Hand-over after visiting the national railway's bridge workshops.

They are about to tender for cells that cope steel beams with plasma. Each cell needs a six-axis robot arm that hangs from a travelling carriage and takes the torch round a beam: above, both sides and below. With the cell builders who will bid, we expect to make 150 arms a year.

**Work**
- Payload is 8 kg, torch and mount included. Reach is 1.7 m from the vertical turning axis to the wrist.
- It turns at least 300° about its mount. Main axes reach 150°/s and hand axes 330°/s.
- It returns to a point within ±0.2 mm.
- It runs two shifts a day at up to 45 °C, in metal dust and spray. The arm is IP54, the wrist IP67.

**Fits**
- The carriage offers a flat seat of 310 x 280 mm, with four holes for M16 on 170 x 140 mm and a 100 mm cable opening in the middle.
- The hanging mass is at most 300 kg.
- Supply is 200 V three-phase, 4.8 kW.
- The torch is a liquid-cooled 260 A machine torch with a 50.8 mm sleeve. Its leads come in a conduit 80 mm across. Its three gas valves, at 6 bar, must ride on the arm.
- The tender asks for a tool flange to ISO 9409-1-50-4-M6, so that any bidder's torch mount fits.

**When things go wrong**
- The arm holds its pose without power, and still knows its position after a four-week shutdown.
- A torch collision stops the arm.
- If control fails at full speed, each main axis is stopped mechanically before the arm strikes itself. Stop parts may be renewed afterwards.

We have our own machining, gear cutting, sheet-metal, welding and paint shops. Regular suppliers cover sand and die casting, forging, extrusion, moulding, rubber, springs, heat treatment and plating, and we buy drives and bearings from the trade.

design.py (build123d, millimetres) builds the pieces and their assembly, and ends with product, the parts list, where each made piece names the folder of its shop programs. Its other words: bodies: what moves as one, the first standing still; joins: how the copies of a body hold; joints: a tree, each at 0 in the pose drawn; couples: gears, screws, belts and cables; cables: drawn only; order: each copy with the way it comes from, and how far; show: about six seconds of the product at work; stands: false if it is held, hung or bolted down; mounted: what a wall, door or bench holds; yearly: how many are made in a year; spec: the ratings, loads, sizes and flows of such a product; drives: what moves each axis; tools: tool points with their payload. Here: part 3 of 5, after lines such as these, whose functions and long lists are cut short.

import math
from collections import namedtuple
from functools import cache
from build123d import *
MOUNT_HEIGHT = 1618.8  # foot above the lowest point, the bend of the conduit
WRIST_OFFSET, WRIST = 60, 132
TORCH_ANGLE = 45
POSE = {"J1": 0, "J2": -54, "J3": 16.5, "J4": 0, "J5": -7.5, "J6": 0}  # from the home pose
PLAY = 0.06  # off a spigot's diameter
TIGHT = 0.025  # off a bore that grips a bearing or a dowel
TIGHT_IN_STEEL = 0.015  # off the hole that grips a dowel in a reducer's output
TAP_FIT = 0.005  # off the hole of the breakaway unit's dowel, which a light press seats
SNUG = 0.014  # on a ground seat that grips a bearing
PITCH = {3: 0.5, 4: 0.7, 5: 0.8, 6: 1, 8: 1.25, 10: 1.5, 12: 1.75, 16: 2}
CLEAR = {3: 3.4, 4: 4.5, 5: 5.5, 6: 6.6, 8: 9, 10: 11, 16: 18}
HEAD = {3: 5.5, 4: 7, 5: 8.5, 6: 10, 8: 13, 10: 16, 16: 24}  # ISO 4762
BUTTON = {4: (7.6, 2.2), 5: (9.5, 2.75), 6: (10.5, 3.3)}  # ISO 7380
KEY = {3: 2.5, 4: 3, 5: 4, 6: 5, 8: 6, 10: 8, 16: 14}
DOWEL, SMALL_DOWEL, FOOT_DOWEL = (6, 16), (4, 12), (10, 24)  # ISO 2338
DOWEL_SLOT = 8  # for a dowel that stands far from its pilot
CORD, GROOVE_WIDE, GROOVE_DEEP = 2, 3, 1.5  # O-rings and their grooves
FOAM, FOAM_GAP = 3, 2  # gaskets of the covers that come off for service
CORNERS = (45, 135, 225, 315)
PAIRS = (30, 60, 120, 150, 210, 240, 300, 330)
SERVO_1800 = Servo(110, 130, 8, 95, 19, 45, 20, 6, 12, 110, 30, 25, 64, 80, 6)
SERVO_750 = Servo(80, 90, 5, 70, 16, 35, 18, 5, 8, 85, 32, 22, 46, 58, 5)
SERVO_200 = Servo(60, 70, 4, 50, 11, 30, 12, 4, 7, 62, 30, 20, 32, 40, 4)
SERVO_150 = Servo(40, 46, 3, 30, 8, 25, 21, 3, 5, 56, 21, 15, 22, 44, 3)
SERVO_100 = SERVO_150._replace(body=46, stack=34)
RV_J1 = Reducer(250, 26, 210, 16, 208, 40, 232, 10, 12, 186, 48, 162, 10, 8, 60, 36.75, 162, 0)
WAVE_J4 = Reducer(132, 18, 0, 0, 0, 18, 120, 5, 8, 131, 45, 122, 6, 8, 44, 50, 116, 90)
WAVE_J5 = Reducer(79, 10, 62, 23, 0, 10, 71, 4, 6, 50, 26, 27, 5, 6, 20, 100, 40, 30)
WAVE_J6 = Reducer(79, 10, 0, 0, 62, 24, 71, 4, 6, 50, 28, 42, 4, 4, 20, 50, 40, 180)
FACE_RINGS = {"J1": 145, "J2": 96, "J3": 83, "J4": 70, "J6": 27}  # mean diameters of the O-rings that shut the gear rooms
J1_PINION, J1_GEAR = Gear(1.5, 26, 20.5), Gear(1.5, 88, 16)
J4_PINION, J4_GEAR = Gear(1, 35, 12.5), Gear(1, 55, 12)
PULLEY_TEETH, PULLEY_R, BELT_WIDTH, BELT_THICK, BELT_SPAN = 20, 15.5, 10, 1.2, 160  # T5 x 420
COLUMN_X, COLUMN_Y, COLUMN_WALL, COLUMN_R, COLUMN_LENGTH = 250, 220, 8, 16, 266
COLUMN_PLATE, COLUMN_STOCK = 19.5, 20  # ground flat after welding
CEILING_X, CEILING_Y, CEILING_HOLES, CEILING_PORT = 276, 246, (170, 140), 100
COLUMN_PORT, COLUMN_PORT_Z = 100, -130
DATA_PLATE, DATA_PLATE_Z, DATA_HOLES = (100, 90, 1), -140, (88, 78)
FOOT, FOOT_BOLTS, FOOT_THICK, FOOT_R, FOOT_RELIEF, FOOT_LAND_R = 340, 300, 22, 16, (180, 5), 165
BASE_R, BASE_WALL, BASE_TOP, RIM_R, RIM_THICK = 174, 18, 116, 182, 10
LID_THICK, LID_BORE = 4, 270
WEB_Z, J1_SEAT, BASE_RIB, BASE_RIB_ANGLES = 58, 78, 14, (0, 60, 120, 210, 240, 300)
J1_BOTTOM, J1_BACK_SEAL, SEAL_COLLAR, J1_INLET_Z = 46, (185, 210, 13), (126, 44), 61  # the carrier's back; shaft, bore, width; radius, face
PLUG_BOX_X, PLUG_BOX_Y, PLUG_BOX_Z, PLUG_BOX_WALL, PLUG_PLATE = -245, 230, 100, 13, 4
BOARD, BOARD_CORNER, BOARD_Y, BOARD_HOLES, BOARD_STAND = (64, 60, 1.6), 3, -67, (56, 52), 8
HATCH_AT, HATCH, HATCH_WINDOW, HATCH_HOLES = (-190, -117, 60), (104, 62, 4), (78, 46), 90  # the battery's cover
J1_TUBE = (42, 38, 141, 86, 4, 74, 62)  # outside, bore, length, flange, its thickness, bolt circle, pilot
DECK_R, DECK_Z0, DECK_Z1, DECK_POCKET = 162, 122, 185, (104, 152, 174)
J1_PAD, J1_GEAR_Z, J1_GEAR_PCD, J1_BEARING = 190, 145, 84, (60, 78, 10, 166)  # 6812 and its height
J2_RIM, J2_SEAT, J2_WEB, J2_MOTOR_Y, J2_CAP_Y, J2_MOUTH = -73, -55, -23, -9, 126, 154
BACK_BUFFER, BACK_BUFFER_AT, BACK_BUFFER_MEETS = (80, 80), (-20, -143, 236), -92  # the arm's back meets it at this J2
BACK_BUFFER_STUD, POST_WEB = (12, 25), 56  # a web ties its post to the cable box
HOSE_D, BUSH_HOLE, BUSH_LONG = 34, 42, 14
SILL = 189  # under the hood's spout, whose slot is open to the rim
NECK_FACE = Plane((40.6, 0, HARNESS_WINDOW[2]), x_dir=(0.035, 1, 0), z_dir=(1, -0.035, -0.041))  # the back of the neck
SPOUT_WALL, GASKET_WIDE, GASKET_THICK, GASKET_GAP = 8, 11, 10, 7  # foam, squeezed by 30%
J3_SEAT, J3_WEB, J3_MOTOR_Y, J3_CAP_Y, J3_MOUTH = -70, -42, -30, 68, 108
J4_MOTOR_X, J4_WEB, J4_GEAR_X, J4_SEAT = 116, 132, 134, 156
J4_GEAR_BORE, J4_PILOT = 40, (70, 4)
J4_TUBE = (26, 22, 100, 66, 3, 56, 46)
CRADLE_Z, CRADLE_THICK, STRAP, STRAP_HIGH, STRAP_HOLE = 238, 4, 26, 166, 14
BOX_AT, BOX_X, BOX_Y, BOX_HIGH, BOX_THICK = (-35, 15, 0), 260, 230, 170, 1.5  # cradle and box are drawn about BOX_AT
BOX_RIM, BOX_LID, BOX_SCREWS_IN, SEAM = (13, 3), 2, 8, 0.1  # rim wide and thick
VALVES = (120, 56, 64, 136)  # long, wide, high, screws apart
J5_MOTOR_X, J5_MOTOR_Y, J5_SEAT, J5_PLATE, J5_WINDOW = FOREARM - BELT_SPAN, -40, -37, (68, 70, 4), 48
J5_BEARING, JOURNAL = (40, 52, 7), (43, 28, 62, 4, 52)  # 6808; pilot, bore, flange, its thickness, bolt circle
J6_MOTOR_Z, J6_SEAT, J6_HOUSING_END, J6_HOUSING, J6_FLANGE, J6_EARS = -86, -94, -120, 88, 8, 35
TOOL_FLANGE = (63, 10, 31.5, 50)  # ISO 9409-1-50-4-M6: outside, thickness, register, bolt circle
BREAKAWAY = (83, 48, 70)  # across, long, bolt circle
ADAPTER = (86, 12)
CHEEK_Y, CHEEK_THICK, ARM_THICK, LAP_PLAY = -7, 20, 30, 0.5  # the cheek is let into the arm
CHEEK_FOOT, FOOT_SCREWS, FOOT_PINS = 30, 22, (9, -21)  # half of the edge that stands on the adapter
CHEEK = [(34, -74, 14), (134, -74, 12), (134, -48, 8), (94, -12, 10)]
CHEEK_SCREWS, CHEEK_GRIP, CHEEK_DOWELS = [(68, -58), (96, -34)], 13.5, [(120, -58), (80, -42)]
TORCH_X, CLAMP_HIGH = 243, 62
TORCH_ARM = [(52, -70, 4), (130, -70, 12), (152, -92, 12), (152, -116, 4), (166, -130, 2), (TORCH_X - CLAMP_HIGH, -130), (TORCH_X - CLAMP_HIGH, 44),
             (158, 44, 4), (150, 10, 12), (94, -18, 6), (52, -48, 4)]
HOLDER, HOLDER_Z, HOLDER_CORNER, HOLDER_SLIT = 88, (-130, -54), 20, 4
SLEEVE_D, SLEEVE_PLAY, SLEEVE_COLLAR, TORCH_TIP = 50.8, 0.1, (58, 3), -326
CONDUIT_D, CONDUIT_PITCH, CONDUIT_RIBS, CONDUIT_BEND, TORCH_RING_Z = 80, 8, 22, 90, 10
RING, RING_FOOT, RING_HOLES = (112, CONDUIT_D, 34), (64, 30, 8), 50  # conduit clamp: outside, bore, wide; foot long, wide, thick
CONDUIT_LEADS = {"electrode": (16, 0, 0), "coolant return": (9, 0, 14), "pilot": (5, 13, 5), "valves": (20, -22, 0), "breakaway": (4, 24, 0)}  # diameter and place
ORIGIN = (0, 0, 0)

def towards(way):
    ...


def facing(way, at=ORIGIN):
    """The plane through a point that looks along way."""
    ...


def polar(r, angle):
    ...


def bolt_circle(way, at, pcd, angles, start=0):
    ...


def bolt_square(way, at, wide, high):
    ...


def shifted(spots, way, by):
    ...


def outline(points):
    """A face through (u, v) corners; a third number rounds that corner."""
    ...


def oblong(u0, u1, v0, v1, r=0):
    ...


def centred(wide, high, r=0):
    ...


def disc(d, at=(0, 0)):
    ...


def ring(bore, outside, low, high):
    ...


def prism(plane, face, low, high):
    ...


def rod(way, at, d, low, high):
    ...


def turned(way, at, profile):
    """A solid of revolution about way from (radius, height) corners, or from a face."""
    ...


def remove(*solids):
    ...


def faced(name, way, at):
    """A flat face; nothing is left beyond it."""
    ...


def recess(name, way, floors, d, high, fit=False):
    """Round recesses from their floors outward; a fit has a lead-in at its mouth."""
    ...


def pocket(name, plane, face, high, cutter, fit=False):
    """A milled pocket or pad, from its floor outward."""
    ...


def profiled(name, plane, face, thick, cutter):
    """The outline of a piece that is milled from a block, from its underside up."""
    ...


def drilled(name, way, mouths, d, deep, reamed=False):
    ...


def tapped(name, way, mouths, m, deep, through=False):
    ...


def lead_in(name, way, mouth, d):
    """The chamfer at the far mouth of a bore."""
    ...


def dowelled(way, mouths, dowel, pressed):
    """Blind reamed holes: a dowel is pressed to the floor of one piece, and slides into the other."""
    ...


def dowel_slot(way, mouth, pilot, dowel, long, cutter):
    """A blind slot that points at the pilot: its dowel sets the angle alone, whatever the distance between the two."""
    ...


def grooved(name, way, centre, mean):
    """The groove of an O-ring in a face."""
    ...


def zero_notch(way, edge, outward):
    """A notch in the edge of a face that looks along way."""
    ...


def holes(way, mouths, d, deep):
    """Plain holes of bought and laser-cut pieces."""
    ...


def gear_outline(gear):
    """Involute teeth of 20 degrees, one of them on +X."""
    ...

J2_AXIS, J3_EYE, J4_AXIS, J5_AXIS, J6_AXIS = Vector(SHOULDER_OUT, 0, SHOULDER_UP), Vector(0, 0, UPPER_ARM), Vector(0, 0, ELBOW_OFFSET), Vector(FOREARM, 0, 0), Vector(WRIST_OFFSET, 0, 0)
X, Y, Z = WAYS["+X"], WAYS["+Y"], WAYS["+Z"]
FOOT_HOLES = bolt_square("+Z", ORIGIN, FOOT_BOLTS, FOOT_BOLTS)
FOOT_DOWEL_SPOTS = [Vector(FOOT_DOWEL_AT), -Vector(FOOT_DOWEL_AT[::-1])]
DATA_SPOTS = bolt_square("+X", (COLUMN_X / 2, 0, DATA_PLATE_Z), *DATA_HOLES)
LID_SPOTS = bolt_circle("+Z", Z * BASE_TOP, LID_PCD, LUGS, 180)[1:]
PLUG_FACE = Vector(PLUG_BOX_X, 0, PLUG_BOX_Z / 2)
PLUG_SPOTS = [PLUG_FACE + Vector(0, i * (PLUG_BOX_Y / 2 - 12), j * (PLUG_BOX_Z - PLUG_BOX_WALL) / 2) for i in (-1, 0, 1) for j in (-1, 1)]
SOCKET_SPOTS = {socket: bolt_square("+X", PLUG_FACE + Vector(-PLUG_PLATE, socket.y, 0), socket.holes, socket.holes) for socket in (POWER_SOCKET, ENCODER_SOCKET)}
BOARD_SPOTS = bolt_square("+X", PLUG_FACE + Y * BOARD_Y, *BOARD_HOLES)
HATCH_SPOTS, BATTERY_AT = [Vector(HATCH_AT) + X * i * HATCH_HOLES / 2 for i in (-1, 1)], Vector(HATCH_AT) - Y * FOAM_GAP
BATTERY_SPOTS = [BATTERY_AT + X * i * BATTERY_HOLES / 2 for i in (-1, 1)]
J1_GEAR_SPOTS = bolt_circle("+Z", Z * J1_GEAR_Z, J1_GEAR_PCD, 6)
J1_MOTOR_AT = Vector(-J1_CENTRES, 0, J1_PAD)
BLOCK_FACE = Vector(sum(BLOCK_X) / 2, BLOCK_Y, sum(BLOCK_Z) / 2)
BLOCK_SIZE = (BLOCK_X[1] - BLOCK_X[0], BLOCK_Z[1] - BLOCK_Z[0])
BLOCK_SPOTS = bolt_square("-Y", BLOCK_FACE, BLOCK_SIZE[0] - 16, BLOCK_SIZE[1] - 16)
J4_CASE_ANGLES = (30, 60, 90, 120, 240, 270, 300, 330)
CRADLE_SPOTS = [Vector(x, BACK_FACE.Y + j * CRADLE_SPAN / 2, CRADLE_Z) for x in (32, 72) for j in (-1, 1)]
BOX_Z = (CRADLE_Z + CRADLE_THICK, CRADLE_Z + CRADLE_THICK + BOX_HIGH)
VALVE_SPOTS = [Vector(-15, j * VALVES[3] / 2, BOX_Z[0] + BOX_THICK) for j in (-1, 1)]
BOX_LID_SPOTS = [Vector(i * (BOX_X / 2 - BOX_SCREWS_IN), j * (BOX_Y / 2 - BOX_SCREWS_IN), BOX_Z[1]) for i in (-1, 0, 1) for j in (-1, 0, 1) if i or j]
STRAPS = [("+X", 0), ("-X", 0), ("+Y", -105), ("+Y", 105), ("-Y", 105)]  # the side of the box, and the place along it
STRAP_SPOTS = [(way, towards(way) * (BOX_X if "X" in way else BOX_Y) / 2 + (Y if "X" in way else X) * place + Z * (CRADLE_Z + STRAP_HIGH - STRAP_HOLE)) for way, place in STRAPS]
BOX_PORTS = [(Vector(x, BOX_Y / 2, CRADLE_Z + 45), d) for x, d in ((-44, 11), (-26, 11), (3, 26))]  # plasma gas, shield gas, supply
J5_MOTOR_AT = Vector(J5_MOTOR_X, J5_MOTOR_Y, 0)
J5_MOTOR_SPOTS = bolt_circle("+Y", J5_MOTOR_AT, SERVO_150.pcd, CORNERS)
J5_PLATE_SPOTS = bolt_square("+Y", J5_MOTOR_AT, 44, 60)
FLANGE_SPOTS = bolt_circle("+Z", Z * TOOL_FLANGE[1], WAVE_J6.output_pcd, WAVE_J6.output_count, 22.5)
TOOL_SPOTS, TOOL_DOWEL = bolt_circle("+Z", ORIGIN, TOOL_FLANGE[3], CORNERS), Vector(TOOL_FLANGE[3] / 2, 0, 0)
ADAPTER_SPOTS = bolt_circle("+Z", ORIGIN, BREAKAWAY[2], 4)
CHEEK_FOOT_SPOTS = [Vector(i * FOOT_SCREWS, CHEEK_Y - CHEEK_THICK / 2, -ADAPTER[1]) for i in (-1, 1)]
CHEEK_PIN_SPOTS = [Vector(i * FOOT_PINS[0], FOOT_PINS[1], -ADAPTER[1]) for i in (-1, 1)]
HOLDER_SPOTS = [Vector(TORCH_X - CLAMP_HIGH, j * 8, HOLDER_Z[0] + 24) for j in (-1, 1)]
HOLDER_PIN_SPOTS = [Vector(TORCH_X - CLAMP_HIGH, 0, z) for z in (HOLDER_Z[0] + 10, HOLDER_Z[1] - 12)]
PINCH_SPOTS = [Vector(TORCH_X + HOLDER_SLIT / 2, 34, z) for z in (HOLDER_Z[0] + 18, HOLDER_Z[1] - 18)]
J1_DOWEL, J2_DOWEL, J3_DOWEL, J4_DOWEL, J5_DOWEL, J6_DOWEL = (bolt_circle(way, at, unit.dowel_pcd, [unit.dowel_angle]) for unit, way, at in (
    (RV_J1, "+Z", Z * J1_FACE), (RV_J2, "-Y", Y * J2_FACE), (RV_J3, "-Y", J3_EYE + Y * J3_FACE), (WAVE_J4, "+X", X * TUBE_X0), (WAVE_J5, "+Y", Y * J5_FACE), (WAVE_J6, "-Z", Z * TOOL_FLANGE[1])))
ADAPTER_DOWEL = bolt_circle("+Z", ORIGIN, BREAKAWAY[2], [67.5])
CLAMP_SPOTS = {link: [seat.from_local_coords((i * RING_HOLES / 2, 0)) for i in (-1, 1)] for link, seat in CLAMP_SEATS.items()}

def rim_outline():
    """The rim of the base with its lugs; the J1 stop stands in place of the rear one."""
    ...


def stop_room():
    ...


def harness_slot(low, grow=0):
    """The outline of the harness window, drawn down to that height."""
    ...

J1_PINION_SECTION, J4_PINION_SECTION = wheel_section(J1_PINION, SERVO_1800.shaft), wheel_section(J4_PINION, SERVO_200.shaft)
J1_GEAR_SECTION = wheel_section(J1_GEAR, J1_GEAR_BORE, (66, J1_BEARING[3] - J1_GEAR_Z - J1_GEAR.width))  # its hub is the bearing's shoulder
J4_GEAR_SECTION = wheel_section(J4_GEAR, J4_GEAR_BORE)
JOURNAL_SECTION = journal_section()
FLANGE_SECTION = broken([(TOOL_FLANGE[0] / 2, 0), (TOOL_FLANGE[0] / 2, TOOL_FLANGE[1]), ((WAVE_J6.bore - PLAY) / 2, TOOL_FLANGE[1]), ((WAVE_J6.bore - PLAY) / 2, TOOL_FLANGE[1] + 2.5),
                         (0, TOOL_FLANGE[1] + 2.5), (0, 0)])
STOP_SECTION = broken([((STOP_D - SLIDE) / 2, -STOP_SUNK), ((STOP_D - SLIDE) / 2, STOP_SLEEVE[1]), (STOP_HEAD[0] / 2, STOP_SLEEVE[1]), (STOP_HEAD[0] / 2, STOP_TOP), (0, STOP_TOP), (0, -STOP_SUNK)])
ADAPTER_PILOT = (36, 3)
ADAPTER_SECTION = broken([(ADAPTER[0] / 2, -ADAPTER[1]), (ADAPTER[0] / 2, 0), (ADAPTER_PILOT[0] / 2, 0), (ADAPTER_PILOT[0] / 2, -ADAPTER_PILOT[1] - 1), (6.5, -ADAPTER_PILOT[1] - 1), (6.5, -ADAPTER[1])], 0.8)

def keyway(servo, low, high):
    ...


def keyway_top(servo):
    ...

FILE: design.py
def spur_wheel(gear, section, servo=None):
    tip = gear.module * (gear.teeth + 2)
    with BuildPart() as wheel:
        add(turned("+Z", ORIGIN, section))
        remove(prism(Plane.XY, disc(tip + 4) - gear_outline(gear), -1, gear.width + 1))
        if servo:
            remove(keyway(servo, -1, gear.width + 1))
    return wheel.part


@cache
def make_j1_pinion():
    return spur_wheel(J1_PINION, J1_PINION_SECTION, SERVO_1800)


@cache
def make_j4_pinion():
    return spur_wheel(J4_PINION, J4_PINION_SECTION, SERVO_200)


@cache
def make_j4_gear():
    return spur_wheel(J4_GEAR, J4_GEAR_SECTION)


@cache
def make_j1_centre_gear():
    spots = shifted(J1_GEAR_SPOTS, "+Z", J1_GEAR.width - J1_GEAR_Z)
    with BuildPart() as gear:
        add(spur_wheel(J1_GEAR, J1_GEAR_SECTION))
        drilled("screws", "+Z", spots, CLEAR[5], J1_GEAR.width)
        recess("counterbores", "+Z", shifted(spots, "-Z", 5.5), 10, 6)
    return gear.part


@cache
def make_j5_journal():
    with BuildPart() as journal:
        add(turned("+Z", ORIGIN, JOURNAL_SECTION))
        drilled("screws", "-Z", bolt_circle("+Z", Z * -JOURNAL[3], JOURNAL[4], CORNERS), CLEAR[4], JOURNAL[3])
    return journal.part


@cache
def make_tool_flange():
    with BuildPart() as flange:  # its face is ISO 9409-1-50-4-M6
        add(turned("+Z", ORIGIN, FLANGE_SECTION))
        recess("register", "-Z", [Z * 6], TOOL_FLANGE[2], 6, fit=True)
        drilled("screws to the J6 unit", "-Z", shifted(FLANGE_SPOTS, "-Z", TOOL_FLANGE[1]), CLEAR[4], TOOL_FLANGE[1])
        recess("counterbores", "-Z", shifted(FLANGE_SPOTS, "-Z", 5.5), 7.6, 5)
        tapped("tool screws", "-Z", TOOL_SPOTS, 6, TOOL_FLANGE[1], through=True)
        drilled("tool's dowel", "-Z", [TOOL_DOWEL], DOWEL[0], TOOL_FLANGE[1], reamed=True)  # 6 H7; the tool carries the dowel
        grooved("O-ring", "+Z", Z * TOOL_FLANGE[1], FACE_RINGS["J6"])
        dowelled("+Z", J6_DOWEL, SMALL_DOWEL, pressed=True)
        zero_notch("+Z", (0, TOOL_FLANGE[0] / 2, TOOL_FLANGE[1]), "+Y")
    return flange.part


@cache
def make_j1_stop():
    with BuildPart() as stop:
        add(turned("+Z", ORIGIN, STOP_SECTION))
    return stop.part


@cache
def make_torch_adapter():
    thick = ADAPTER[1]
    with BuildPart() as adapter:
        add(turned("+Z", ORIGIN, ADAPTER_SECTION))
        drilled("screws to the breakaway", "-Z", shifted(ADAPTER_SPOTS, "-Z", thick), CLEAR[6], thick)
        recess("their counterbores", "-Z", shifted(ADAPTER_SPOTS, "-Z", 5.5), 11, 7)
        drilled("screws to the cheek", "+Z", shifted(CHEEK_FOOT_SPOTS, "+Z", thick), CLEAR[6], thick)
        recess("their counterbores", "+Z", shifted(CHEEK_FOOT_SPOTS, "+Z", 5.5), 11, 7)
        dowelled("-Z", CHEEK_PIN_SPOTS, DOWEL, pressed=True)
        dowelled("+Z", ADAPTER_DOWEL, DOWEL, pressed=True)
    return adapter.part


# ---------------------------------------------------------------- torch bracket
def torchwise(p):
    """A point or direction of the adapter in the torch's frame."""
    return Vector(p).rotate(Axis.Y, -TORCH_ANGLE)


def on_side(spots, y):
    return [Vector(x, y, z) for x, z in spots]


@cache
def make_torch_cheek():
    heel, toe = (torchwise((i * CHEEK_FOOT, 0, -ADAPTER[1])) for i in (-1, 1))
    outer = CHEEK_Y - CHEEK_THICK
    with BuildPart() as cheek:
        profiled("outline", Plane.XZ.offset(-CHEEK_Y), outline([(heel.X, heel.Z), *CHEEK, (toe.X, toe.Z)]), CHEEK_THICK, 14)
        drilled("screws to the arm", "-Y", on_side(CHEEK_SCREWS, outer), CLEAR[6], CHEEK_THICK)
        recess("counterbores", "-Y", on_side(CHEEK_SCREWS, CHEEK_Y - CHEEK_GRIP), 11, 7)
        drilled("dowel", "-Y", on_side(CHEEK_DOWELS[:1], outer), DOWEL[0] - TIGHT, CHEEK_THICK, reamed=True)
        dowelled("+Y", on_side(CHEEK_DOWELS[1:], CHEEK_Y), DOWEL, pressed=True)
        dowelled(torchwise(Z), [torchwise(p) for p in CHEEK_PIN_SPOTS], DOWEL, pressed=False)
        tapped("adapter", torchwise(Z), [torchwise(p) for p in CHEEK_FOOT_SPOTS], 6, 13)
    return cheek.part


@cache
def make_torch_arm():
    with BuildPart() as arm:
        profiled("outline", Plane.XZ.offset(-ARM_THICK / 2), outline(TORCH_ARM), ARM_THICK, 14)
        (x0, z0, _), _, (x1, z1, corner), (x2, z2, _) = CHEEK
        lap = outline([(x0, z0 - 12, 8), (x1 + LAP_PLAY, z0 - 12, 8), (x1 + LAP_PLAY, z1 + LAP_PLAY, corner), (x2 + LAP_PLAY, z2 + LAP_PLAY, 8), (x0, z2 + LAP_PLAY, 8)])
        pocket("lap for the cheek", Plane.XZ.offset(-CHEEK_Y), lap, ARM_THICK / 2 + CHEEK_Y, 14)
        tapped("cheek", "-Y", on_side(CHEEK_SCREWS, CHEEK_Y), 6, 14)
        dowelled("-Y", on_side(CHEEK_DOWELS, CHEEK_Y), DOWEL, pressed=False)
        dowelled("+X", HOLDER_PIN_SPOTS, DOWEL, pressed=True)
        drilled("screws to the holder", "+X", HOLDER_SPOTS, CLEAR[6], TORCH_X - CLAMP_HIGH - TORCH_ARM[3][0])
        tapped("conduit clamp", "+X", CLAMP_SPOTS["tool"], 6, 11)
    return arm.part


@cache
def make_torch_holder():
    half, back, high = HOLDER / 2, TORCH_X - CLAMP_HIGH, HOLDER_Z[1] - HOLDER_Z[0]
    side = [(back, 17, 2), (TORCH_X - half + 9, half, 2), (TORCH_X + half - HOLDER_CORNER, half, 2), (TORCH_X + half, half - HOLDER_CORNER, 2)]
    with BuildPart() as holder:
        profiled("outline", Plane.XY.offset(HOLDER_Z[0]), outline([(x, -y, r) for x, y, r in side] + side[::-1]), high, 20)
        recess("bore for the 50.8 torch sleeve", "+Z", [(TORCH_X, 0, HOLDER_Z[0] - 1)], SLEEVE_D + SLEEVE_PLAY, high + 1, fit=True)
        lead_in("torch sleeve", "-Z", (TORCH_X, 0, HOLDER_Z[0]), SLEEVE_D + SLEEVE_PLAY)
        tapped("arm", "-X", HOLDER_SPOTS, 6, 13)
        dowelled("-X", HOLDER_PIN_SPOTS, DOWEL, pressed=False)
        recess("pinch screws' counterbores", "-X", shifted(PINCH_SPOTS, "-X", 18), 14.5, 40)
        drilled("pinch screws", "-X", shifted(PINCH_SPOTS, "-X", 18), CLEAR[8], 14.5)
        tapped("pinch screws", "-X", PINCH_SPOTS, 8, 14)
        pocket("slit", Plane((TORCH_X, SLEEVE_D / 2 - 1, sum(HOLDER_Z) / 2), x_dir=X, z_dir=Y), centred(HOLDER_SLIT, high + 12, HOLDER_SLIT / 2 - 0.001), half, HOLDER_SLIT)
    return holder.part


# ---------------------------------------------------------------- column and sheet metal; each flat lies on its plane, with (u, v, diameter) holes
Flat = namedtuple("Flat", "plane face thick holes")


def spots_on(plane, spots, d):
    return [(*tuple(plane.to_local_coords(Vector(p)))[:2], d) for p in spots]


def flat_piece(flat):
    extrude(flat.plane * flat.face, flat.thick, dir=flat.plane.z_dir)
    if flat.holes:
        remove(*[prism(flat.plane, disc(d, (u, v)), -1, flat.thick + 1) for u, v, d in flat.holes])


COLUMN_TOP = -COLUMN_PLATE - COLUMN_LENGTH
PLUG_PLANE, BLOCK_PLANE, DATA_PLANE, J5_PLANE = facing("-X", PLUG_FACE), facing("-Y", BLOCK_FACE), facing("+X", (COLUMN_X / 2, 0, DATA_PLATE_Z)), facing("-Y", J5_MOTOR_AT)
COLUMN_FOOT = Flat(Plane.XY.offset(-COLUMN_PLATE), centred(FOOT, FOOT, 8), COLUMN_STOCK, [])
CEILING_PLATE = Flat(Plane.XY.offset(COLUMN_TOP - COLUMN_STOCK), centred(CEILING_X, CEILING_Y, 12), COLUMN_STOCK, [(0, 0, CEILING_PORT)])
DATA_FLAT = Flat(DATA_PLANE, centred(*DATA_PLATE[:2], 5), DATA_PLATE[2], spots_on(DATA_PLANE, DATA_SPOTS, CLEAR[4]))
LID_FLAT = Flat(Plane.XY.offset(BASE_TOP), rim_outline() - stop_room(), LID_THICK, [(0, 0, LID_BORE), *spots_on(Plane.XY, LID_SPOTS, CLEAR[6])])
PLUG_FLAT = Flat(PLUG_PLANE, centred(PLUG_BOX_Y, PLUG_BOX_Z + 4, 4), PLUG_PLATE, [*spots_on(PLUG_PLANE, PLUG_SPOTS, CLEAR[5]), *[(socket.y, 0, socket.rear + 0.5) for socket in SOCKET_SPOTS]])
HATCH_PLANE, BOX_TOP = facing("-Y", HATCH_AT), Plane.XY.offset(BOX_Z[1])
HATCH_FLAT = Flat(HATCH_PLANE.offset(FOAM_GAP), centred(*HATCH[:2], 5), HATCH[2], spots_on(HATCH_PLANE, HATCH_SPOTS, CLEAR[4]))
HATCH_GASKET_FLAT = Flat(HATCH_PLANE.offset(FOAM_GAP - FOAM), HATCH_FLAT.face - centred(*HATCH_WINDOW, 6), FOAM, HATCH_FLAT.holes)
BOX_INSIDE = [side - 2 * BOX_THICK for side in (BOX_X, BOX_Y)]
BOX_MOUTH = centred(*[side - 2 * BOX_RIM[0] for side in BOX_INSIDE], 4)
BOX_RIM_FLAT = Flat(BOX_TOP.offset(-BOX_RIM[1]), centred(*[side - 2 * SEAM for side in BOX_INSIDE], 1) - BOX_MOUTH, BOX_RIM[1], [])
BOX_LID_FLAT = Flat(BOX_TOP.offset(FOAM_GAP), centred(BOX_X, BOX_Y, 2), BOX_LID, spots_on(Plane.XY, BOX_LID_SPOTS, CLEAR[4]))
BOX_GASKET_FLAT = Flat(BOX_TOP.offset(FOAM_GAP - FOAM), BOX_LID_FLAT.face - BOX_MOUTH, FOAM, BOX_LID_FLAT.holes)
BLOCK_FLAT = Flat(BLOCK_PLANE, centred(*BLOCK_SIZE, 7), 3, spots_on(BLOCK_PLANE, BLOCK_SPOTS, CLEAR[4]))
J5_SLOTS = [Pos(u, v) * centred(CLEAR[4] + 5, CLEAR[4], CLEAR[4] / 2) for u, v, _ in spots_on(J5_PLANE, J5_PLATE_SPOTS, 0)]  # they set the belt's tension
GASKET_FLAT = Flat(NECK_FACE.offset(-GASKET_GAP), harness_slot(SILL, GASKET_WIDE) - harness_slot(DECK_Z1), GASKET_THICK, [])
J5_FLAT = Flat(J5_PLANE, centred(*J5_PLATE[:2], 5).cut(*J5_SLOTS), J5_PLATE[2], [(0, 0, SERVO_150.spigot + 0.2)])


@cache
def make_column_tube():
    with BuildPart() as tube:
        extrude(Plane.XY.offset(COLUMN_TOP) * centred(COLUMN_X, COLUMN_Y, COLUMN_R), COLUMN_LENGTH, dir=Z)
        remove(prism(Plane.XY, centred(COLUMN_X - 2 * COLUMN_WALL, COLUMN_Y - 2 * COLUMN_WALL, COLUMN_R - COLUMN_WALL), COLUMN_TOP - 1, 0))
        recess("cable port", "+Y", [(0, COLUMN_Y / 2 - COLUMN_WALL - 1, COLUMN_PORT_Z)], COLUMN_PORT, COLUMN_WALL + 1, fit=True)
        tapped("data plate", "+X", DATA_SPOTS, 4, COLUMN_WALL, through=True)
    return tube.part


@cache
def make_column_foot():
    with BuildPart() as plate:
        flat_piece(COLUMN_FOOT)
        faced("robot's seat", "+Z", ORIGIN)
        tapped("foot bolts", "+Z", FOOT_HOLES, 16, COLUMN_PLATE, through=True)
        drilled("dowels", "+Z", FOOT_DOWEL_SPOTS, FOOT_DOWEL[0] - TIGHT, COLUMN_PLATE, reamed=True)
    return plate.part


@cache
def make_ceiling_plate():
    with BuildPart() as plate:
        flat_piece(CEILING_PLATE)
        faced("carriage's seat", "-Z", Z * (COLUMN_TOP - COLUMN_PLATE))
        tapped("carriage bolts", "-Z", bolt_square("+Z", Z * (COLUMN_TOP - COLUMN_PLATE), *CEILING_HOLES), 16, COLUMN_PLATE, through=True)
    return plate.part


def plain_flat(flat):
    with BuildPart() as plate:
        flat_piece(flat)
    return plate.part


@cache
def make_data_plate():
    return plain_flat(DATA_FLAT)


@cache
def make_base_lid():
    return plain_flat(LID_FLAT)


@cache
def make_cable_box_cover():
    return plain_flat(BLOCK_FLAT)


@cache
def make_hood_gasket():
    return plain_flat(GASKET_FLAT)  # as cut; the neck squeezes it


@cache
def make_connector_plate():
    with BuildPart() as plate:
        flat_piece(PLUG_FLAT)
        for socket, spots in SOCKET_SPOTS.items():
            tapped("sockets", "-X", spots, socket.screw, PLUG_PLATE, through=True)
        drilled("standoffs", "-X", shifted(BOARD_SPOTS, "-X", PLUG_PLATE), 4.2, PLUG_PLATE)
    return plate.part


@cache
def make_battery_cover():
    with BuildPart() as cover:
        flat_piece(HATCH_FLAT)
        tapped("battery", "+Y", BATTERY_SPOTS, 4, HATCH[2], through=True)
    return cover.part


@cache
def make_battery_gasket():
    return plain_flat(HATCH_GASKET_FLAT)  # as cut


@cache
def make_box_rim():
    with BuildPart() as rim:
        flat_piece(BOX_RIM_FLAT)
        tapped("lid", "+Z", BOX_LID_SPOTS, 4, BOX_RIM[1], through=True)
    return rim.part


@cache
def make_box_gasket():
    return plain_flat(BOX_GASKET_FLAT)  # as cut


@cache
def make_box_lid():
    return plain_flat(BOX_LID_FLAT)


@cache
def make_j5_motor_plate():
    with BuildPart() as plate:
        flat_piece(J5_FLAT)
        tapped("motor", "+Y", J5_MOTOR_SPOTS, SERVO_150.screw, J5_PLATE[2], through=True)
    return plate.part


def bent_leg(way, along, wide, start, out, z0, z1, thick, radius):
    """A leg of sheet that runs out along way from start, and bends up from the face z0 to end at z1; its outside stands at out."""
    section = outline([(start, z0), (out, z0, radius + thick), (out, z1), (out - thick, z1), (out - thick, z0 + thick, radius), (start, z0 + thick)])
    plane = Plane((Y if "X" in way else X) * along, x_dir=towards(way), z_dir=towards(way).cross(Z))
    return prism(plane, section, -wide / 2, wide / 2)


BOX_HALF = {"X": BOX_X / 2, "Y": BOX_Y / 2}
CRADLE_FLOOR, BOX_BEND, CLINCH_HOLE = (246, 210), CRADLE_THICK - BOX_THICK, 6.4  # the box's bends lie in those of the straps
CRADLE_HOLES = [*[(p - BOX_AT, CLEAR[6]) for p in CRADLE_SPOTS], *[(p, CLINCH_HOLE) for p in VALVE_SPOTS]]
BOX_FLOOR_HOLES = [*CRADLE_HOLES[:len(CRADLE_SPOTS)], *[(p, CLEAR[5]) for p in VALVE_SPOTS]]
BOX_FLOOR = [side - 2 * BOX_BEND for side in BOX_INSIDE]


@cache
def make_box_cradle():
    with BuildPart() as cradle:
        extrude(Plane.XY.offset(CRADLE_Z) * centred(*CRADLE_FLOOR), CRADLE_THICK, dir=Z)
        add([bent_leg(way, place, STRAP, 60, BOX_HALF[way[1]] + CRADLE_THICK, CRADLE_Z, CRADLE_Z + STRAP_HIGH, CRADLE_THICK, CRADLE_THICK) for way, place in STRAPS])
        for spot, d in CRADLE_HOLES:
            holes("+Z", [spot + Z * 5], d, 15)
        for way, spot in STRAP_SPOTS:
            holes(way, shifted([spot], way, 5), CLEAR[5], 6)
    return cradle.part


@cache
def make_valve_box():
    with BuildPart() as box:
        extrude(Plane.XY.offset(BOX_Z[0]) * centred(*BOX_FLOOR), BOX_THICK, dir=Z)
        for way, k in (("+X", 1), ("-X", 1), ("+Y", 0), ("-Y", 0)):  # the corners and their reliefs are welded shut; the beads are left off
            half, reach = BOX_INSIDE[k] / 2 - SEAM, BOX_HALF[way[1]]
            add(bent_leg(way, 0, BOX_FLOOR[k], 60, reach, *BOX_Z, BOX_THICK, BOX_BEND))
            add(prism(Plane(ORIGIN, x_dir=Z.cross(towards(way)), z_dir=towards(way)), oblong(-half, half, BOX_Z[0] + CRADLE_THICK + BOX_THICK, BOX_Z[1]), reach - BOX_THICK, reach))
        for spot, d in BOX_FLOOR_HOLES:
            holes("+Z", [spot + Z * 10], d, 15)
        for way, spot in STRAP_SPOTS:
            holes(way, shifted([spot], way, 1), CLINCH_HOLE, 4)
        for spot, d in BOX_PORTS:
            holes("+Y", [spot + Y], d, 4)
    return box.part


@cache
def make_battery_board():
    with BuildPart() as board:
        extrude(centred(*BOARD[:2], BOARD_CORNER), BOARD[2], dir=Z)
        holes("+Z", bolt_square("+Z", Z * 2, *BOARD_HOLES), 3.2, 3)
    return board.part

# ---------------------------------------------------------------- bought pieces
def round_piece(profile, *drillings, extra=()):
    """A bought piece that is round about Z, with rows of holes (way, mouths, diameter, depth)."""
    with BuildPart() as piece:
        add(turned("+Z", ORIGIN, profile))
        if extra:
            add(list(extra))
        for drilling in drillings:
            holes(*drilling)
    return piece.part


def threads(way, mouths, m, deep, male=False):
    return [{"male": male, "d": m, "pitch": PITCH[m], "from": list(Vector(p)), "to": list(Vector(p) - towards(way) * deep)} for p in mouths]


def hexagon(flats):
    return outline([polar(flats / math.sqrt(3), a) for a in range(0, 360, 60)])


@cache
def make_screw(standard, m, length):
    tip = 0.12 * min(m, 5)
    shank = [(0, -length), (m / 2 - tip, -length), (m / 2, tip - length)]
    if standard == "ISO4762":
        head, top, key = [(m / 2, 0), (HEAD[m] / 2, 0), (HEAD[m] / 2, 0.9 * m), (0.44 * HEAD[m], m), (0, m)], m, KEY[m]
    elif standard == "ISO7380":
        (d, top), key = BUTTON[m], KEY[m - 1]
        head = [(m / 2, 0), (d / 2, 0), (d / 2, 0.15 * top), (0.45 * d, 0.4 * top), (0.22 * d, top), (0, top)]
    else:
        head, top, key = [(m / 2, 0), (0, 0)], 0, m / 2
    with BuildPart() as screw:
        add(turned("+Z", ORIGIN, shank + head))
        remove(prism(Plane.XY, hexagon(key), top - 0.45 * (top or m), top + 1))
    return screw.part


@cache
def make_dowel(d, long):
    end = d / 10
    return round_piece([(0, 0), (d / 2 - end, 0), (d / 2, end), (d / 2, long - end), (d / 2 - end, long), (0, long)])


@cache
def make_o_ring(mean, z=0):
    """As sold; its groove squeezes it by a quarter."""
    with BuildPart() as o_ring:
        add(Solid.make_torus(mean / 2, CORD / 2, Plane.XY.offset(z)))
    return o_ring.part


def shaft_key(servo, low, high):
    return prism(Plane.YZ, centred(servo.key - 0.02, high - low, servo.key / 2 - 0.02).moved(Pos(0, (low + high) / 2)), servo.shaft / 2 - 1, keyway_top(servo) - 0.2)


@cache
def make_servo_stator(servo):
    """Flange face at z = 0, shaft along +Z."""
    spots, square = bolt_circle("+Z", ORIGIN, servo.pcd, CORNERS), centred(servo.square, servo.square) & disc(servo.pcd + 2.5 * servo.screw)
    middle = -servo.body / 2
    with BuildPart() as stator:
        extrude(square, servo.body, dir=-Z)
        add(rod("+Z", ORIGIN, servo.spigot - PLAY, 0, 3))
        holes("+Z", spots, CLEAR[servo.screw], servo.flange)
        notch = HEAD[servo.screw] / 2 + 0.6
        remove(*[prism(Plane.XY.rotated((0, 0, a)), oblong(servo.pcd / 2 - notch, servo.pcd, -notch, notch, notch - 0.1), -servo.body - 1, -servo.flange) for a in CORNERS])
        remove(rod("+Z", ORIGIN, servo.shaft + 3.06, -servo.body - 1, 4), rod("+Z", ORIGIN, servo.rotor + 1, middle - servo.stack / 2 - 0.2, middle + servo.stack / 2 + 0.2))
    return stator.part


@cache
def make_servo_rotor(servo):
    r, middle, shoulder, tail = servo.shaft / 2, -servo.body / 2, servo.reach - servo.seat, -servo.body - servo.brake - 6
    low, high = middle - servo.stack / 2, middle + servo.stack / 2
    profile = [(0, tail), (r + 1.5, tail), (r + 1.5, low), (servo.rotor / 2, low), (servo.rotor / 2, high), (r + 1.5, high), (r + 1.5, shoulder), (r, shoulder),
               (r, servo.reach - 0.5), (r - 0.5, servo.reach), (0, servo.reach)]
    return round_piece(profile, ("+Z", [Z * servo.reach], servo.tip_screw, 3 * servo.tip_screw), extra=[shaft_key(servo, shoulder + 1, servo.reach - 1.5)])


def servo_socket(servo, j):
    """The middle of the angled socket for the power lead (j = 1) or the encoder lead (j = -1), which come from +Y."""
    return Vector(j * 0.25 * servo.square, 0.22 * servo.square, -servo.body - servo.brake - 0.11 * servo.square - 1)


@cache
def make_servo_brake(servo):
    back, d = -servo.body - servo.brake, 0.86 * servo.square
    plugs = [rod("+Z", servo_socket(servo, j), 0.17 * servo.square, -0.06 * servo.square, 0.11 * servo.square + 2) for j in (1, -1)]
    return round_piece(ring(servo.shaft + 3.06, d, back, -servo.body), extra=plugs)


@cache
def make_servo_encoder(servo):
    front, r, hole = -servo.body - servo.brake, 0.235 * servo.square, servo.shaft / 2 + 1.6
    return round_piece([(hole, front), (r, front), (r, front - servo.encoder, 2), (0, front - servo.encoder), (0, front - 7), (hole, front - 7)])


def circle_at(z, pcd, angles, start=0):
    return bolt_circle("+Z", Z * z, pcd, angles, start)


@cache
def make_rv_case(rv):
    bore, spigot = rv.output / 2 + 0.04, (rv.spigot - PLAY) / 2
    profile = [(bore, -rv.back + 1), (spigot - 1, -rv.back + 1), (spigot, -rv.back + 2), (spigot, -9.5), (spigot - 1.6, -9.5), (spigot - 1.6, -6.5), (spigot, -6.5), (spigot, 0),
               (rv.outer / 2, 0), (rv.outer / 2, rv.flange), (rv.nose / 2, rv.flange), (rv.nose / 2, rv.front), (bore + 4.96, rv.front), (bore + 4.96, rv.front - 7), (bore, rv.front - 7),
               (bore, 14), (bore - 3, 14), (bore - 3, 2), (bore, 2)]
    return round_piece(profile, ("+Z", circle_at(rv.flange, rv.pcd, rv.count, 15), CLEAR[rv.screw], rv.flange))


@cache
def make_rv_seal(rv):
    return round_piece([(rv.output / 2 + 5, rv.front - 7), (rv.output / 2 + 5, rv.front), (rv.output / 2 + 1.5, rv.front), (rv.output / 2, rv.front - 4), (rv.output / 2 + 1.5, rv.front - 7)])


@cache
def make_rv_o_ring(rv):
    return make_o_ring(rv.spigot - PLAY - 1.2, -8)


def face_ring(joint):
    """It lies in a groove under z = 0."""
    return Pos(Z * (CORD / 2 - GROOVE_DEEP)) * make_o_ring(FACE_RINGS[joint])


def tube_groove(tube, z):
    """The corners of an O-ring's groove in the bore round a cable tube's pilot, from the top down."""
    bore, floor = tube[6] / 2 + 0.05, tube[6] / 2 + GROOVE_DEEP
    return [(bore, z + GROOVE_WIDE / 2), (floor, z + GROOVE_WIDE / 2), (floor, z - GROOVE_WIDE / 2), (bore, z - GROOVE_WIDE / 2)]


def make_tube_o_ring(tube, z):
    return make_o_ring(tube[6] + 2 * GROOVE_DEEP - CORD, z)


def dowel_hole(unit, dowel=DOWEL, pressed=False):
    d, deep = (dowel[0] - TIGHT_IN_STEEL, dowel[1] / 2) if pressed else (dowel[0] + TIGHT, dowel[1] / 2 + 1)
    return "+Z", circle_at(unit.face, unit.dowel_pcd, [unit.dowel_angle]), d, deep


def rv_rim(rv, low):
    r = rv.output / 2
    return [(r, low), (r, 1.95), (r - 3, 1.95), (r - 3, 14.05), (r, 14.05), (r, rv.face - 4), (r - PLAY / 2, rv.face - 4), (r - PLAY / 2, rv.face - 0.6), (r - 0.6, rv.face)]


def rv_pinion_d(rv):
    return rv.bore - 2


def rv_output_spots(rv):
    return circle_at(rv.face, rv.output_pcd, rv.output_count)


@cache
def make_rv_carrier(rv):
    low, crank_r = 6 - rv.back, (rv.spigot / 2 - 5 - rv_pinion_d(rv) / 2) / 2
    cranks = [turned("+Z", p, [(0, 1), (8, 1), (8, 0), (crank_r, 0), (crank_r, -5), (crank_r - 6, -5), (crank_r - 6, -4), (8, -4), (8, -5.5), (0, -5.5)])
              for p in circle_at(low, rv_pinion_d(rv) + 2 * crank_r + 1, 3)]
    return round_piece([(rv.bore / 2, low), *rv_rim(rv, low), (rv.bore / 2, rv.face)], ("+Z", rv_output_spots(rv), rv.output_screw, 18),
                       ("+Z", circle_at(rv.face, 0.48 * rv.output, 3), 0.17 * rv.output, 4), dowel_hole(rv, pressed=True), extra=cranks)


def input_gear(servo, d, shoulder, disc_at=None):
    """A reducer's input, keyed to the motor's shaft and drawn on by a screw; the shaft's shoulder is at that z."""
    end, r = shoulder + servo.seat + 0.5, servo.shaft / 2
    swell = [(d / 2, disc_at[0]), (disc_at[2] / 2, disc_at[0]), (disc_at[2] / 2, disc_at[1]), (d / 2, disc_at[1])] if disc_at else []
    with BuildPart() as gear:
        add(turned("+Z", ORIGIN, [(r, shoulder), (d / 2, shoulder), *swell, (d / 2, end + servo.tip_screw), (CLEAR[servo.tip_screw] / 2, end + servo.tip_screw), (CLEAR[servo.tip_screw] / 2, end), (r, end)]))
        remove(keyway(servo, shoulder - 1, end))
    return gear.part


J2_SHOULDER = SERVO_1800.reach - SERVO_1800.seat - J2_MOTOR_Y + J2_SEAT
J3_SHOULDER = SERVO_750.reach - SERVO_750.seat - J3_MOTOR_Y + J3_SEAT
J6_SHOULDER = SERVO_100.reach - SERVO_100.seat - J6_MOTOR_Z + J6_SEAT
J1_LOW, J1_SLEEVE_TOP = J1_BOTTOM - J1_SEAT, J1_BEARING[3] + J1_BEARING[2] - J1_SEAT
J1_TUBE_RING_Z, J4_TUBE_RING_Z = J1_LOW + 4, WAVE_J4.face


def make_j1_carrier():
    pilot, bore = J1_TUBE[6] / 2 + 0.05, RV_J1.bore / 2 + 0.04
    spots = circle_at(J1_LOW, RV_J1.output_pcd, RV_J1.output_count, 22.5)
    land = [(J1_BACK_SEAL[0] / 2, J1_LOW, 1), (J1_BACK_SEAL[0] / 2, -RV_J1.back)]
    return round_piece([(pilot, J1_LOW, 0.6), *land, *rv_rim(RV_J1, -RV_J1.back), (bore, RV_J1.face), (bore, 0), (bore + 4, 0), (bore + 4, -10), (bore, -10), (bore, J1_LOW + 8), (pilot, J1_LOW + 8),
                        *tube_groove(J1_TUBE, J1_TUBE_RING_Z)], ("-Z", spots, CLEAR[10], 90), ("-Z", spots, 17, 6), ("-Z", circle_at(J1_LOW, J1_TUBE[5], 3), 4, 11), dowel_hole(RV_J1, pressed=True))


def make_j1_input():
    r, seat, sleeve = RV_J1.bore / 2, J1_GEAR_Z - J1_SEAT, (J1_BEARING[0] + SNUG) / 2
    return round_piece([(24, J1_LOW + 10), (r, J1_LOW + 10), (r, -9.95), (r + 3.9, -9.95), (r + 3.9, -0.05), (r, -0.05), (r, RV_J1.face + 2), (48, RV_J1.face + 2), (48, seat), (sleeve, seat),
                        (sleeve, J1_SLEEVE_TOP - 0.5), (sleeve - 0.5, J1_SLEEVE_TOP), (24, J1_SLEEVE_TOP)], ("+Z", circle_at(seat, J1_GEAR_PCD, 6), 5, 13))


def make_j4_unit_case():
    r = (WAVE_J4.outer - PLAY) / 2
    return round_piece([(22.04, 0), (r - 0.6, 0), (r, 0.6), (r, WAVE_J4.flange), (50, WAVE_J4.flange), (50, 26), (54, 26), (54, 36), (42, 36), (42, 8), (22.04, 8)],
                       ("-Z", circle_at(0, WAVE_J4.pcd, J4_CASE_ANGLES), WAVE_J4.screw, 13))


def make_j4_unit_output():
    r, face, pilot = WAVE_J4.output / 2, WAVE_J4.face, (J4_PILOT[0] - PLAY) / 2
    return round_piece([(50.04, WAVE_J4.flange + 0.5), (r, WAVE_J4.flange + 0.5), (r, face), (pilot, face), (pilot, face + J4_PILOT[1]), (J4_TUBE[6] / 2 + 0.05, face + J4_PILOT[1], 0.6),
                        *tube_groove(J4_TUBE, J4_TUBE_RING_Z), (J4_TUBE[6] / 2 + 0.05, 40), (41, 40), (41, 36.05), (54.04, 36.05), (54.04, 25.95), (50.04, 25.95)],
                       ("+Z", circle_at(face, WAVE_J4.output_pcd, PAIRS), WAVE_J4.output_screw, 14), ("+Z", circle_at(face + J4_PILOT[1], J4_TUBE[5], 3), 3, 7), dowel_hole(WAVE_J4))


def make_j4_wave_generator():
    end, seat = J4_GEAR_X - J4_SEAT, (J4_GEAR_BORE + 0.06) / 2
    return round_piece([(15, end), (seat - 0.5, end), (seat, end + 0.5), (seat, end + J4_GEAR.width), (22, end + J4_GEAR.width), (22, 8.05), (41.5, 8.05), (41.5, 20), (22, 20), (22, 39.9), (15, 39.9)])


def make_j5_unit_case():
    r, bore = (WAVE_J5.spigot - PLAY) / 2, WAVE_J5.output / 2 + 0.04
    return round_piece([(5.04, -WAVE_J5.flange), (WAVE_J5.outer / 2, -WAVE_J5.flange), (WAVE_J5.outer / 2, 0), (r, 0), (r, WAVE_J5.back - 0.6), (r - 0.6, WAVE_J5.back), (bore, WAVE_J5.back),
                        (bore, 19), (bore + 3, 19), (bore + 3, 12), (bore, 12), (bore, -3), (5.04, -3)], ("+Z", circle_at(0, WAVE_J5.pcd, WAVE_J5.count, 30), CLEAR[WAVE_J5.screw], WAVE_J5.flange))


def make_j5_unit_output():
    r = (WAVE_J5.output - PLAY) / 2
    return round_piece([(0, 8), (r, 8), (r, 12.05), (r + 3, 12.05), (r + 3, 18.95), (r, 18.95), (r, WAVE_J5.face - 0.4), (r - 0.4, WAVE_J5.face), (0, WAVE_J5.face)],
                       ("+Z", rv_output_spots(WAVE_J5), WAVE_J5.output_screw, 10), dowel_hole(WAVE_J5, SMALL_DOWEL))


def make_j5_wave_generator():
    tip, r = J5_MOTOR_Y - SERVO_150.reach - J5_SEAT, SERVO_150.shaft / 2
    return round_piece([(0, tip), (r, tip), (r, -WAVE_J5.flange - 0.5), (5, -WAVE_J5.flange - 0.5), (5, -2.95), (24, -2.95), (24, 7.9), (0, 7.9)], extra=[shaft_key(SERVO_150, tip + 1.5, -WAVE_J5.flange - 2)])


def make_j6_unit_case():
    r, bore = (WAVE_J6.outer - PLAY) / 2, WAVE_J6.output / 2 + 0.04
    return round_piece([(9.04, 0), (r - 0.5, 0), (r, 0.5), (r, WAVE_J6.flange), (WAVE_J6.nose / 2, WAVE_J6.flange), (WAVE_J6.nose / 2, WAVE_J6.front), (bore, WAVE_J6.front),
                        (bore, 21), (bore + 3, 21), (bore + 3, 14), (bore, 14), (bore, 2), (9.04, 2)], ("-Z", circle_at(0, WAVE_J6.pcd, WAVE_J6.count), CLEAR[WAVE_J6.screw], WAVE_J6.flange))


def make_j6_unit_output():
    r, bore = WAVE_J6.output / 2, WAVE_J6.bore / 2
    return round_piece([(bore, 10), (r, 10), (r, 14.05), (r + 3, 14.05), (r + 3, 20.95), (r, 20.95), (r, WAVE_J6.face), (bore, WAVE_J6.face, 0.6)],
                       ("+Z", circle_at(WAVE_J6.face, WAVE_J6.output_pcd, WAVE_J6.output_count, -22.5), WAVE_J6.output_screw, 9), dowel_hole(WAVE_J6, SMALL_DOWEL))


@cache
def make_bearing_ring(bore, outside, wide, inner):
    part = bore + 0.36 * (outside - bore)
    groove = [(part / 2, 0.35 * wide), (part / 2 + 1, 0.35 * wide), (part / 2 + 1, 0.65 * wide), (part / 2, 0.65 * wide)]
    if inner:
        return round_piece([(bore / 2, 0, 0.5), (part / 2, 0), *groove, (part / 2, wide), (bore / 2, wide, 0.5)])
    return round_piece([(outside / 2, 0, 0.5), (part / 2 + 0.6, 0), (part / 2 + 0.03, 0.6), *[(r + 0.03, z + k) for (r, z), k in zip(groove, (-0.03, -0.03, 0.03, 0.03))], (part / 2 + 0.03, wide - 0.6), (part / 2 + 0.6, wide), (outside / 2, wide, 0.5)])


PULLEY_HUB, PULLEY_RIM, PULLEY_LONG, PULLEY_Y = 5, 0.8, 17.2, -47.5


@cache
def make_pulley():
    r, rim, low, high = SERVO_150.shaft / 2, PULLEY_R + 2, PULLEY_HUB + PULLEY_RIM, PULLEY_LONG - PULLEY_RIM
    grooves = [prism(Plane.XY.rotated((0, 0, k * 360 / PULLEY_TEETH)), outline([(PULLEY_R - 1.2, -0.9), (PULLEY_R + 1, -1.7), (PULLEY_R + 1, 1.7), (PULLEY_R - 1.2, 0.9)]), low, high) for k in range(PULLEY_TEETH)]
    with BuildPart() as pulley:
        add(turned("+Z", ORIGIN, [(r, 0), (10, 0), (10, PULLEY_HUB), (rim, PULLEY_HUB), (rim, low), (PULLEY_R, low), (PULLEY_R, high), (rim, high), (rim, PULLEY_LONG), (r, PULLEY_LONG)]))
        remove(*grooves, keyway(SERVO_150, -1, PULLEY_LONG + 1))
        holes("+Y", [(0, 10, PULLEY_HUB / 2)], 3, 8)
    return pulley.part


def make_belt():
    loop = lambda r: oblong(-BELT_SPAN - r, r, -r, r, r)
    with BuildPart() as belt:  # its teeth are left off
        extrude(loop(PULLEY_R + BELT_THICK) - loop(PULLEY_R), BELT_WIDTH, dir=Z)
    return belt.part


def make_socket(size):
    mouth = size.shell / 2 - 3.2
    with BuildPart() as socket:
        extrude(centred(size.flange, size.flange, 4), 4, dir=Z)
        add(turned("+Z", ORIGIN, [(0, -14), (size.rear / 2, -14), (size.rear / 2, 4), (size.shell / 2, 4), (size.shell / 2, 22), (mouth, 22), (mouth, 8), (0, 8)]))
        add(prism(Plane.XY, oblong(mouth - 2, mouth + 0.5, -1.5, 1.5), 7, 21))  # key
        holes("+Z", bolt_square("+Z", Z * 4, size.holes, size.holes), size.screw + 0.6, 4)
    return socket.part


TERMINAL_THICK, TERMINAL_BARREL = 0.8, Vector(8.5, 0, 14)


def make_earth_terminal():
    tab = [prism(Plane.XY, oblong(4, 7.3, -2, 2), 0, TERMINAL_THICK), prism(Plane.XY, oblong(7.3 - TERMINAL_THICK, 7.3, -2, 2), 0, 7), rod("+Z", TERMINAL_BARREL, 5.6, -7.5, 0)]
    return round_piece(ring(6.4, 11, 0, TERMINAL_THICK), extra=tab)


def eared_block(wide, long, high, apart, ear, screw):
    with BuildPart() as block:
        extrude(centred(wide, long, 4), high, dir=Z)
        extrude(centred(3 * screw, apart + 2.5 * screw, 3), ear, dir=Z)
        holes("+Z", [(0, j * apart / 2, ear) for j in (-1, 1)], CLEAR[screw], ear)
    return block.part


def make_gas_valves():
    long, wide, high, apart = VALVES
    with BuildPart() as valves:
        add(eared_block(wide + 16, long, high, apart, 6, 5))
        add([rod("+Z", (0, y, high), 26, 0, 30) for y in (-38, 0, 38)])
    return valves.part


def make_grommet(hole, wall=BOX_THICK):
    r = hole / 2
    return round_piece([(r - 2.3, -wall - 2), (r, -wall - 2), (r + 0.9, -wall - 0.8), (r + 0.9, -wall), (r, -wall), (r, 0), (r + 2.5, 0), (r + 2.5, 2, 1), (r - 2.3, 2)])


def make_hose_bush():
    """As moulded: its cast hole squeezes its wall by a fifth, onto the hose."""
    r, bore = BUSH_HOLE / 2, HOSE_D / 2
    return round_piece([(bore, -BUSH_LONG), (r - 0.5, -BUSH_LONG), (r + 1, 2 - BUSH_LONG), (r + 1, 0), (r + 4, 0), (r + 4, 3, 1.5), (bore, 3)])


def make_back_buffer():
    (d, high), (m, stud) = BACK_BUFFER, BACK_BUFFER_STUD
    return round_piece([(0, -stud), (m / 2, -stud), (m / 2, 0), (d / 2, 0), (d / 2 - 1, high, 3), (0, high)])


def make_tube_seal(shaft, bore, wide):
    """As sold: its steel-backed rim is 0.3 over the bore, its lip 1 under the shaft."""
    r, lip = (bore + 0.3) / 2, (shaft - 1) / 2
    return round_piece([(lip + 1.4, 0), (r - 0.4, 0), (r, 0.5), (r, wide), (lip + 1.4, wide), (lip, 0.65 * wide), (lip, 0.35 * wide)])


def make_lead_star():
    return round_piece([(0, -RING[2] / 2), (CONDUIT_D / 2, -RING[2] / 2), (CONDUIT_D / 2, 0), (0, 0)], *[("+Z", [(u, v, 0)], d, RING[2]) for d, u, v in CONDUIT_LEADS.values()])


def make_conduit_clamp(bore, flare=0):
    outside, _, wide = RING
    centre = Z * CLAMP_HIGH
    with BuildPart() as clamp:
        extrude(centred(*RING_FOOT[:2], 5), RING_FOOT[2], dir=Z)
        add(prism(Plane.YZ, outline([(-15, 4), (15, 4), (15, 8), (40, 26), (-40, 26), (-15, 8)]), -wide / 2 + 1, wide / 2 - 1))
        add(turned("+X", centre, [(0, -wide / 2), (outside / 2, -wide / 2, 3), (outside / 2, wide / 2, 3), (0, wide / 2)]))
        add(rod("+X", centre - Y * (outside / 2), 12, -wide / 2 + 2, wide / 2 - 2))  # hinge
        throat = [(0, -wide), (bore / 2 + flare, -wide), (bore / 2 + flare, -wide / 2), (bore / 2, -wide / 6, 12), (bore / 2, wide / 6, 12), (bore / 2 + flare, wide / 2), (bore / 2 + flare, wide), (0, wide)]
        remove(turned("+X", centre, throat) if flare else rod("+X", centre, bore, -wide, wide), prism(Plane.XY, oblong(-wide, wide, outside / 2 - 3, outside), 20, 110))
        holes("+Z", [(i * RING_HOLES / 2, 0, RING_FOOT[2]) for i in (-1, 1)], CLEAR[6], RING_FOOT[2])
    return clamp.part


def make_clamp_latch():
    with BuildPart() as latch:
        extrude(Plane.XZ.offset(3 - RING[0] / 2) * oblong(-9, 9, CLAMP_HIGH - 26, CLAMP_HIGH + 24, 3), 5, dir=Y)
        extrude(Plane.XZ.offset(-2 - RING[0] / 2) * (oblong(-7, 7, CLAMP_HIGH - 22, CLAMP_HIGH + 10, 3) - oblong(-4, 4, CLAMP_HIGH - 18, CLAMP_HIGH - 2, 2)), 3, dir=Y)
    return latch.part


def make_conduit_end():
    """Corrugated conduit of nominal size 70."""
    r, p = RING[1] / 2, CONDUIT_PITCH
    wave = [(r - 4, 0), (r - 4, 0.15 * p), (r - 0.8, 0.25 * p), (r, 0.4 * p), (r, 0.6 * p), (r - 0.8, 0.75 * p), (r - 4, 0.85 * p)]
    ribs = [(radius, k * p + z) for k in range(CONDUIT_RIBS) for radius, z in wave[bool(k):]]
    end, count = CONDUIT_RIBS * p, 14
    pivot = Axis((-CONDUIT_BEND, 0, end), -Y)
    hoop = lambda radius, angle: Wire.make_circle(radius, Plane.XY.offset(end)).rotate(pivot, angle)
    hoops = [hoop(radius, 90 * (k + share) / count) for k in range(count) for radius, share in ((r - 4, 0), (r, 0.33), (r, 0.67))]
    with BuildPart() as conduit:
        add(turned("+Z", ORIGIN, [*ribs, (r - 4, end), (r - 6, end), (r - 6, 0)]))
        add(Solid.make_loft([*hoops, hoop(r, 90)], ruled=True) - Solid.revolve(Face(hoop(r - 6, -3)), 96, pivot))
    return conduit.part


# The torch, along +Z toward its tip: (radius, distance from the adapter's middle).
TIP = -TORCH_TIP
TORCH = {
    "sleeve": [(21, -HOLDER_Z[1]), (SLEEVE_D / 2, -HOLDER_Z[1]), (SLEEVE_D / 2, -HOLDER_Z[0]), (SLEEVE_COLLAR[0] / 2, -HOLDER_Z[0]), (SLEEVE_COLLAR[0] / 2, SLEEVE_COLLAR[1] - HOLDER_Z[0]),
               (SLEEVE_D / 2, SLEEVE_COLLAR[1] - HOLDER_Z[0]), (SLEEVE_D / 2, 158), (21, 158)],  # its collar is the depth stop
    "body": [(4, 150), (21, 150), (21, 158), (24, 158), (24, 262), (13, 262), (13, 272), (9, 272), (9, 250), (4, 250)],
    "nut": [(24, 169), (27, 169), (28.5, 172), (28.5, 219), (27.5, 220), (24, 220)],
    "retaining cap": [(24, 220), (26.5, 220), (27.5, 221), (27.5, 263), (24, 263)],
    "shield": [(24, 263), (27.8, 263), (27.8, 275), (26, 277), (26, 300), (9, TIP - 6), (7.5, TIP - 6), (22, 297), (22, 270), (24, 270)],
    "nozzle": [(9, 272), (13, 272), (13, 300), (7.5, TIP - 7), (7.5, TIP - 6), (3, TIP), (1.2, TIP), (1.2, TIP - 10), (9, 300)],
    "swirl ring": ring(10, 18, 262, 280),
    "electrode": [(0, 250), (9, 250), (9, 256), (5, 256), (5, 303), (2, 308), (0, 308)],
}


@cache
def make_torch(part):
    swirl = [("-Z", circle_at(262, 14, 6), 1.5, 18)] if part == "swirl ring" else [("-Z", circle_at(250, 13, 3), 2.5, 6)] if part == "electrode" else []
    gas = [("-Z", [(14, 0, 150)], 4, 100), ("+Z", [(9, 0, 250)], 9, 5)] if part == "body" else []
    spanner = [((*polar(1, a), 0), [(*polar(28, a), 226)], 3.5, 3) for a in (20, 200)] if part == "retaining cap" else []
    return round_piece(TORCH[part], *swirl, *gas, *spanner)


def make_breakaway():
    d, long, pcd = BREAKAWAY
    r, skirt, (pilot, high) = d / 2, TOOL_FLANGE[1] - 1, ADAPTER_PILOT
    register = (TOOL_FLANGE[2] - PLAY) / 2
    profile = [(0, -long - high), ((pilot - PLAY) / 2, -long - high), ((pilot - PLAY) / 2, -long), (r - 1, -long), (r, 1 - long), (r, -35), (r - 1.5, -35), (r - 1.5, -33.5), (r, -33.5), (r, -21), (r - 1, -21), (r - 1, -20), (r, -20),
               (r, skirt), (TOOL_FLANGE[0] / 2 + 0.5, skirt), (TOOL_FLANGE[0] / 2 + 0.5, 0), (register, 0), (register, 4), (0, 4)]
    with BuildPart() as unit:
        add(round_piece(profile, ("+Z", TOOL_SPOTS, CLEAR[6], 12), ("-Z", shifted(TOOL_SPOTS, "-Z", long), 11, long - 12), ("+Z", [TOOL_DOWEL], DOWEL[0] - TAP_FIT, DOWEL[1] / 2), ("-Z", shifted(ADAPTER_SPOTS, "-Z", long), 6, 13),
                        *[((*polar(1, a), 0), [(*polar(r, a), -11)], 4, 3) for a in (20, 110, 200, 290)]))
        remove(*[prism(Plane.XY.rotated((0, 0, a)), oblong(r - 2.5, r + 2, -15, 15), -31, -23) for a in (20, 110, 200, 290)])
        dowel_slot("-Z", ADAPTER_DOWEL[0] - Z * long, Z * -long, DOWEL, DOWEL_SLOT, 4)
    return unit.part


BASE = Location(Plane((0, 0, MOUNT_HEIGHT), x_dir=-Y, z_dir=-Z))
TURRET = BASE * Rot(0, 0, POSE["J1"])
ARM = TURRET * Pos(J2_AXIS) * Rot(0, POSE["J2"], 0)
ELBOW = ARM * Pos(J3_EYE) * Rot(0, POSE["J3"], 0)
FORE = ELBOW * Pos(J4_AXIS) * Rot(POSE["J4"], 0, 0)
HAND = FORE * Pos(J5_AXIS) * Rot(0, POSE["J5"], 0)
TOOL = HAND * Pos(J6_AXIS - Z * WRIST) * Rot(0, 0, POSE["J6"])
ADAPTED = TOOL * Pos(Z * -BREAKAWAY[1])
BRACKET = ADAPTED * Rot(0, TORCH_ANGLE, 0)
BOX = ELBOW * Pos(BOX_AT)
CLAMP_LINKS = {"base": BASE, "turret": TURRET, "upper arm": ARM, "elbow": ELBOW, "forearm": FORE, "tool": BRACKET}


def on(link, way, at, spin=0):
    """The place of a piece whose Z looks along way."""
    return link * Location(facing(way, at)) * Rot(0, 0, spin)


J1_UNIT, J2_UNIT, J3_UNIT = on(BASE, "+Z", Z * J1_SEAT), on(TURRET, "-Y", J2_AXIS + Y * J2_SEAT), on(ELBOW, "-Y", Y * J3_SEAT)
J4_UNIT, J5_UNIT, J6_UNIT = on(ELBOW, "+X", J4_AXIS + X * J4_SEAT), on(FORE, "+Y", J5_AXIS + Y * J5_SEAT), on(HAND, "-Z", J6_AXIS + Z * J6_SEAT)
J2_OUTPUT, J3_OUTPUT = on(ARM, "-Y", Y * J2_SEAT), on(ARM, "-Y", J3_EYE + Y * J3_SEAT)
J4_OUTPUT, J5_OUTPUT, J6_OUTPUT = on(FORE, "+X", X * J4_SEAT), on(HAND, "+Y", Y * J5_SEAT), on(TOOL, "-Z", Z * (WRIST + J6_SEAT))
J1_MOTOR, J2_MOTOR, J3_MOTOR = on(TURRET, "-Z", J1_MOTOR_AT), on(TURRET, "-Y", J2_AXIS + Y * J2_MOTOR_Y), on(ELBOW, "-Y", Y * J3_MOTOR_Y)
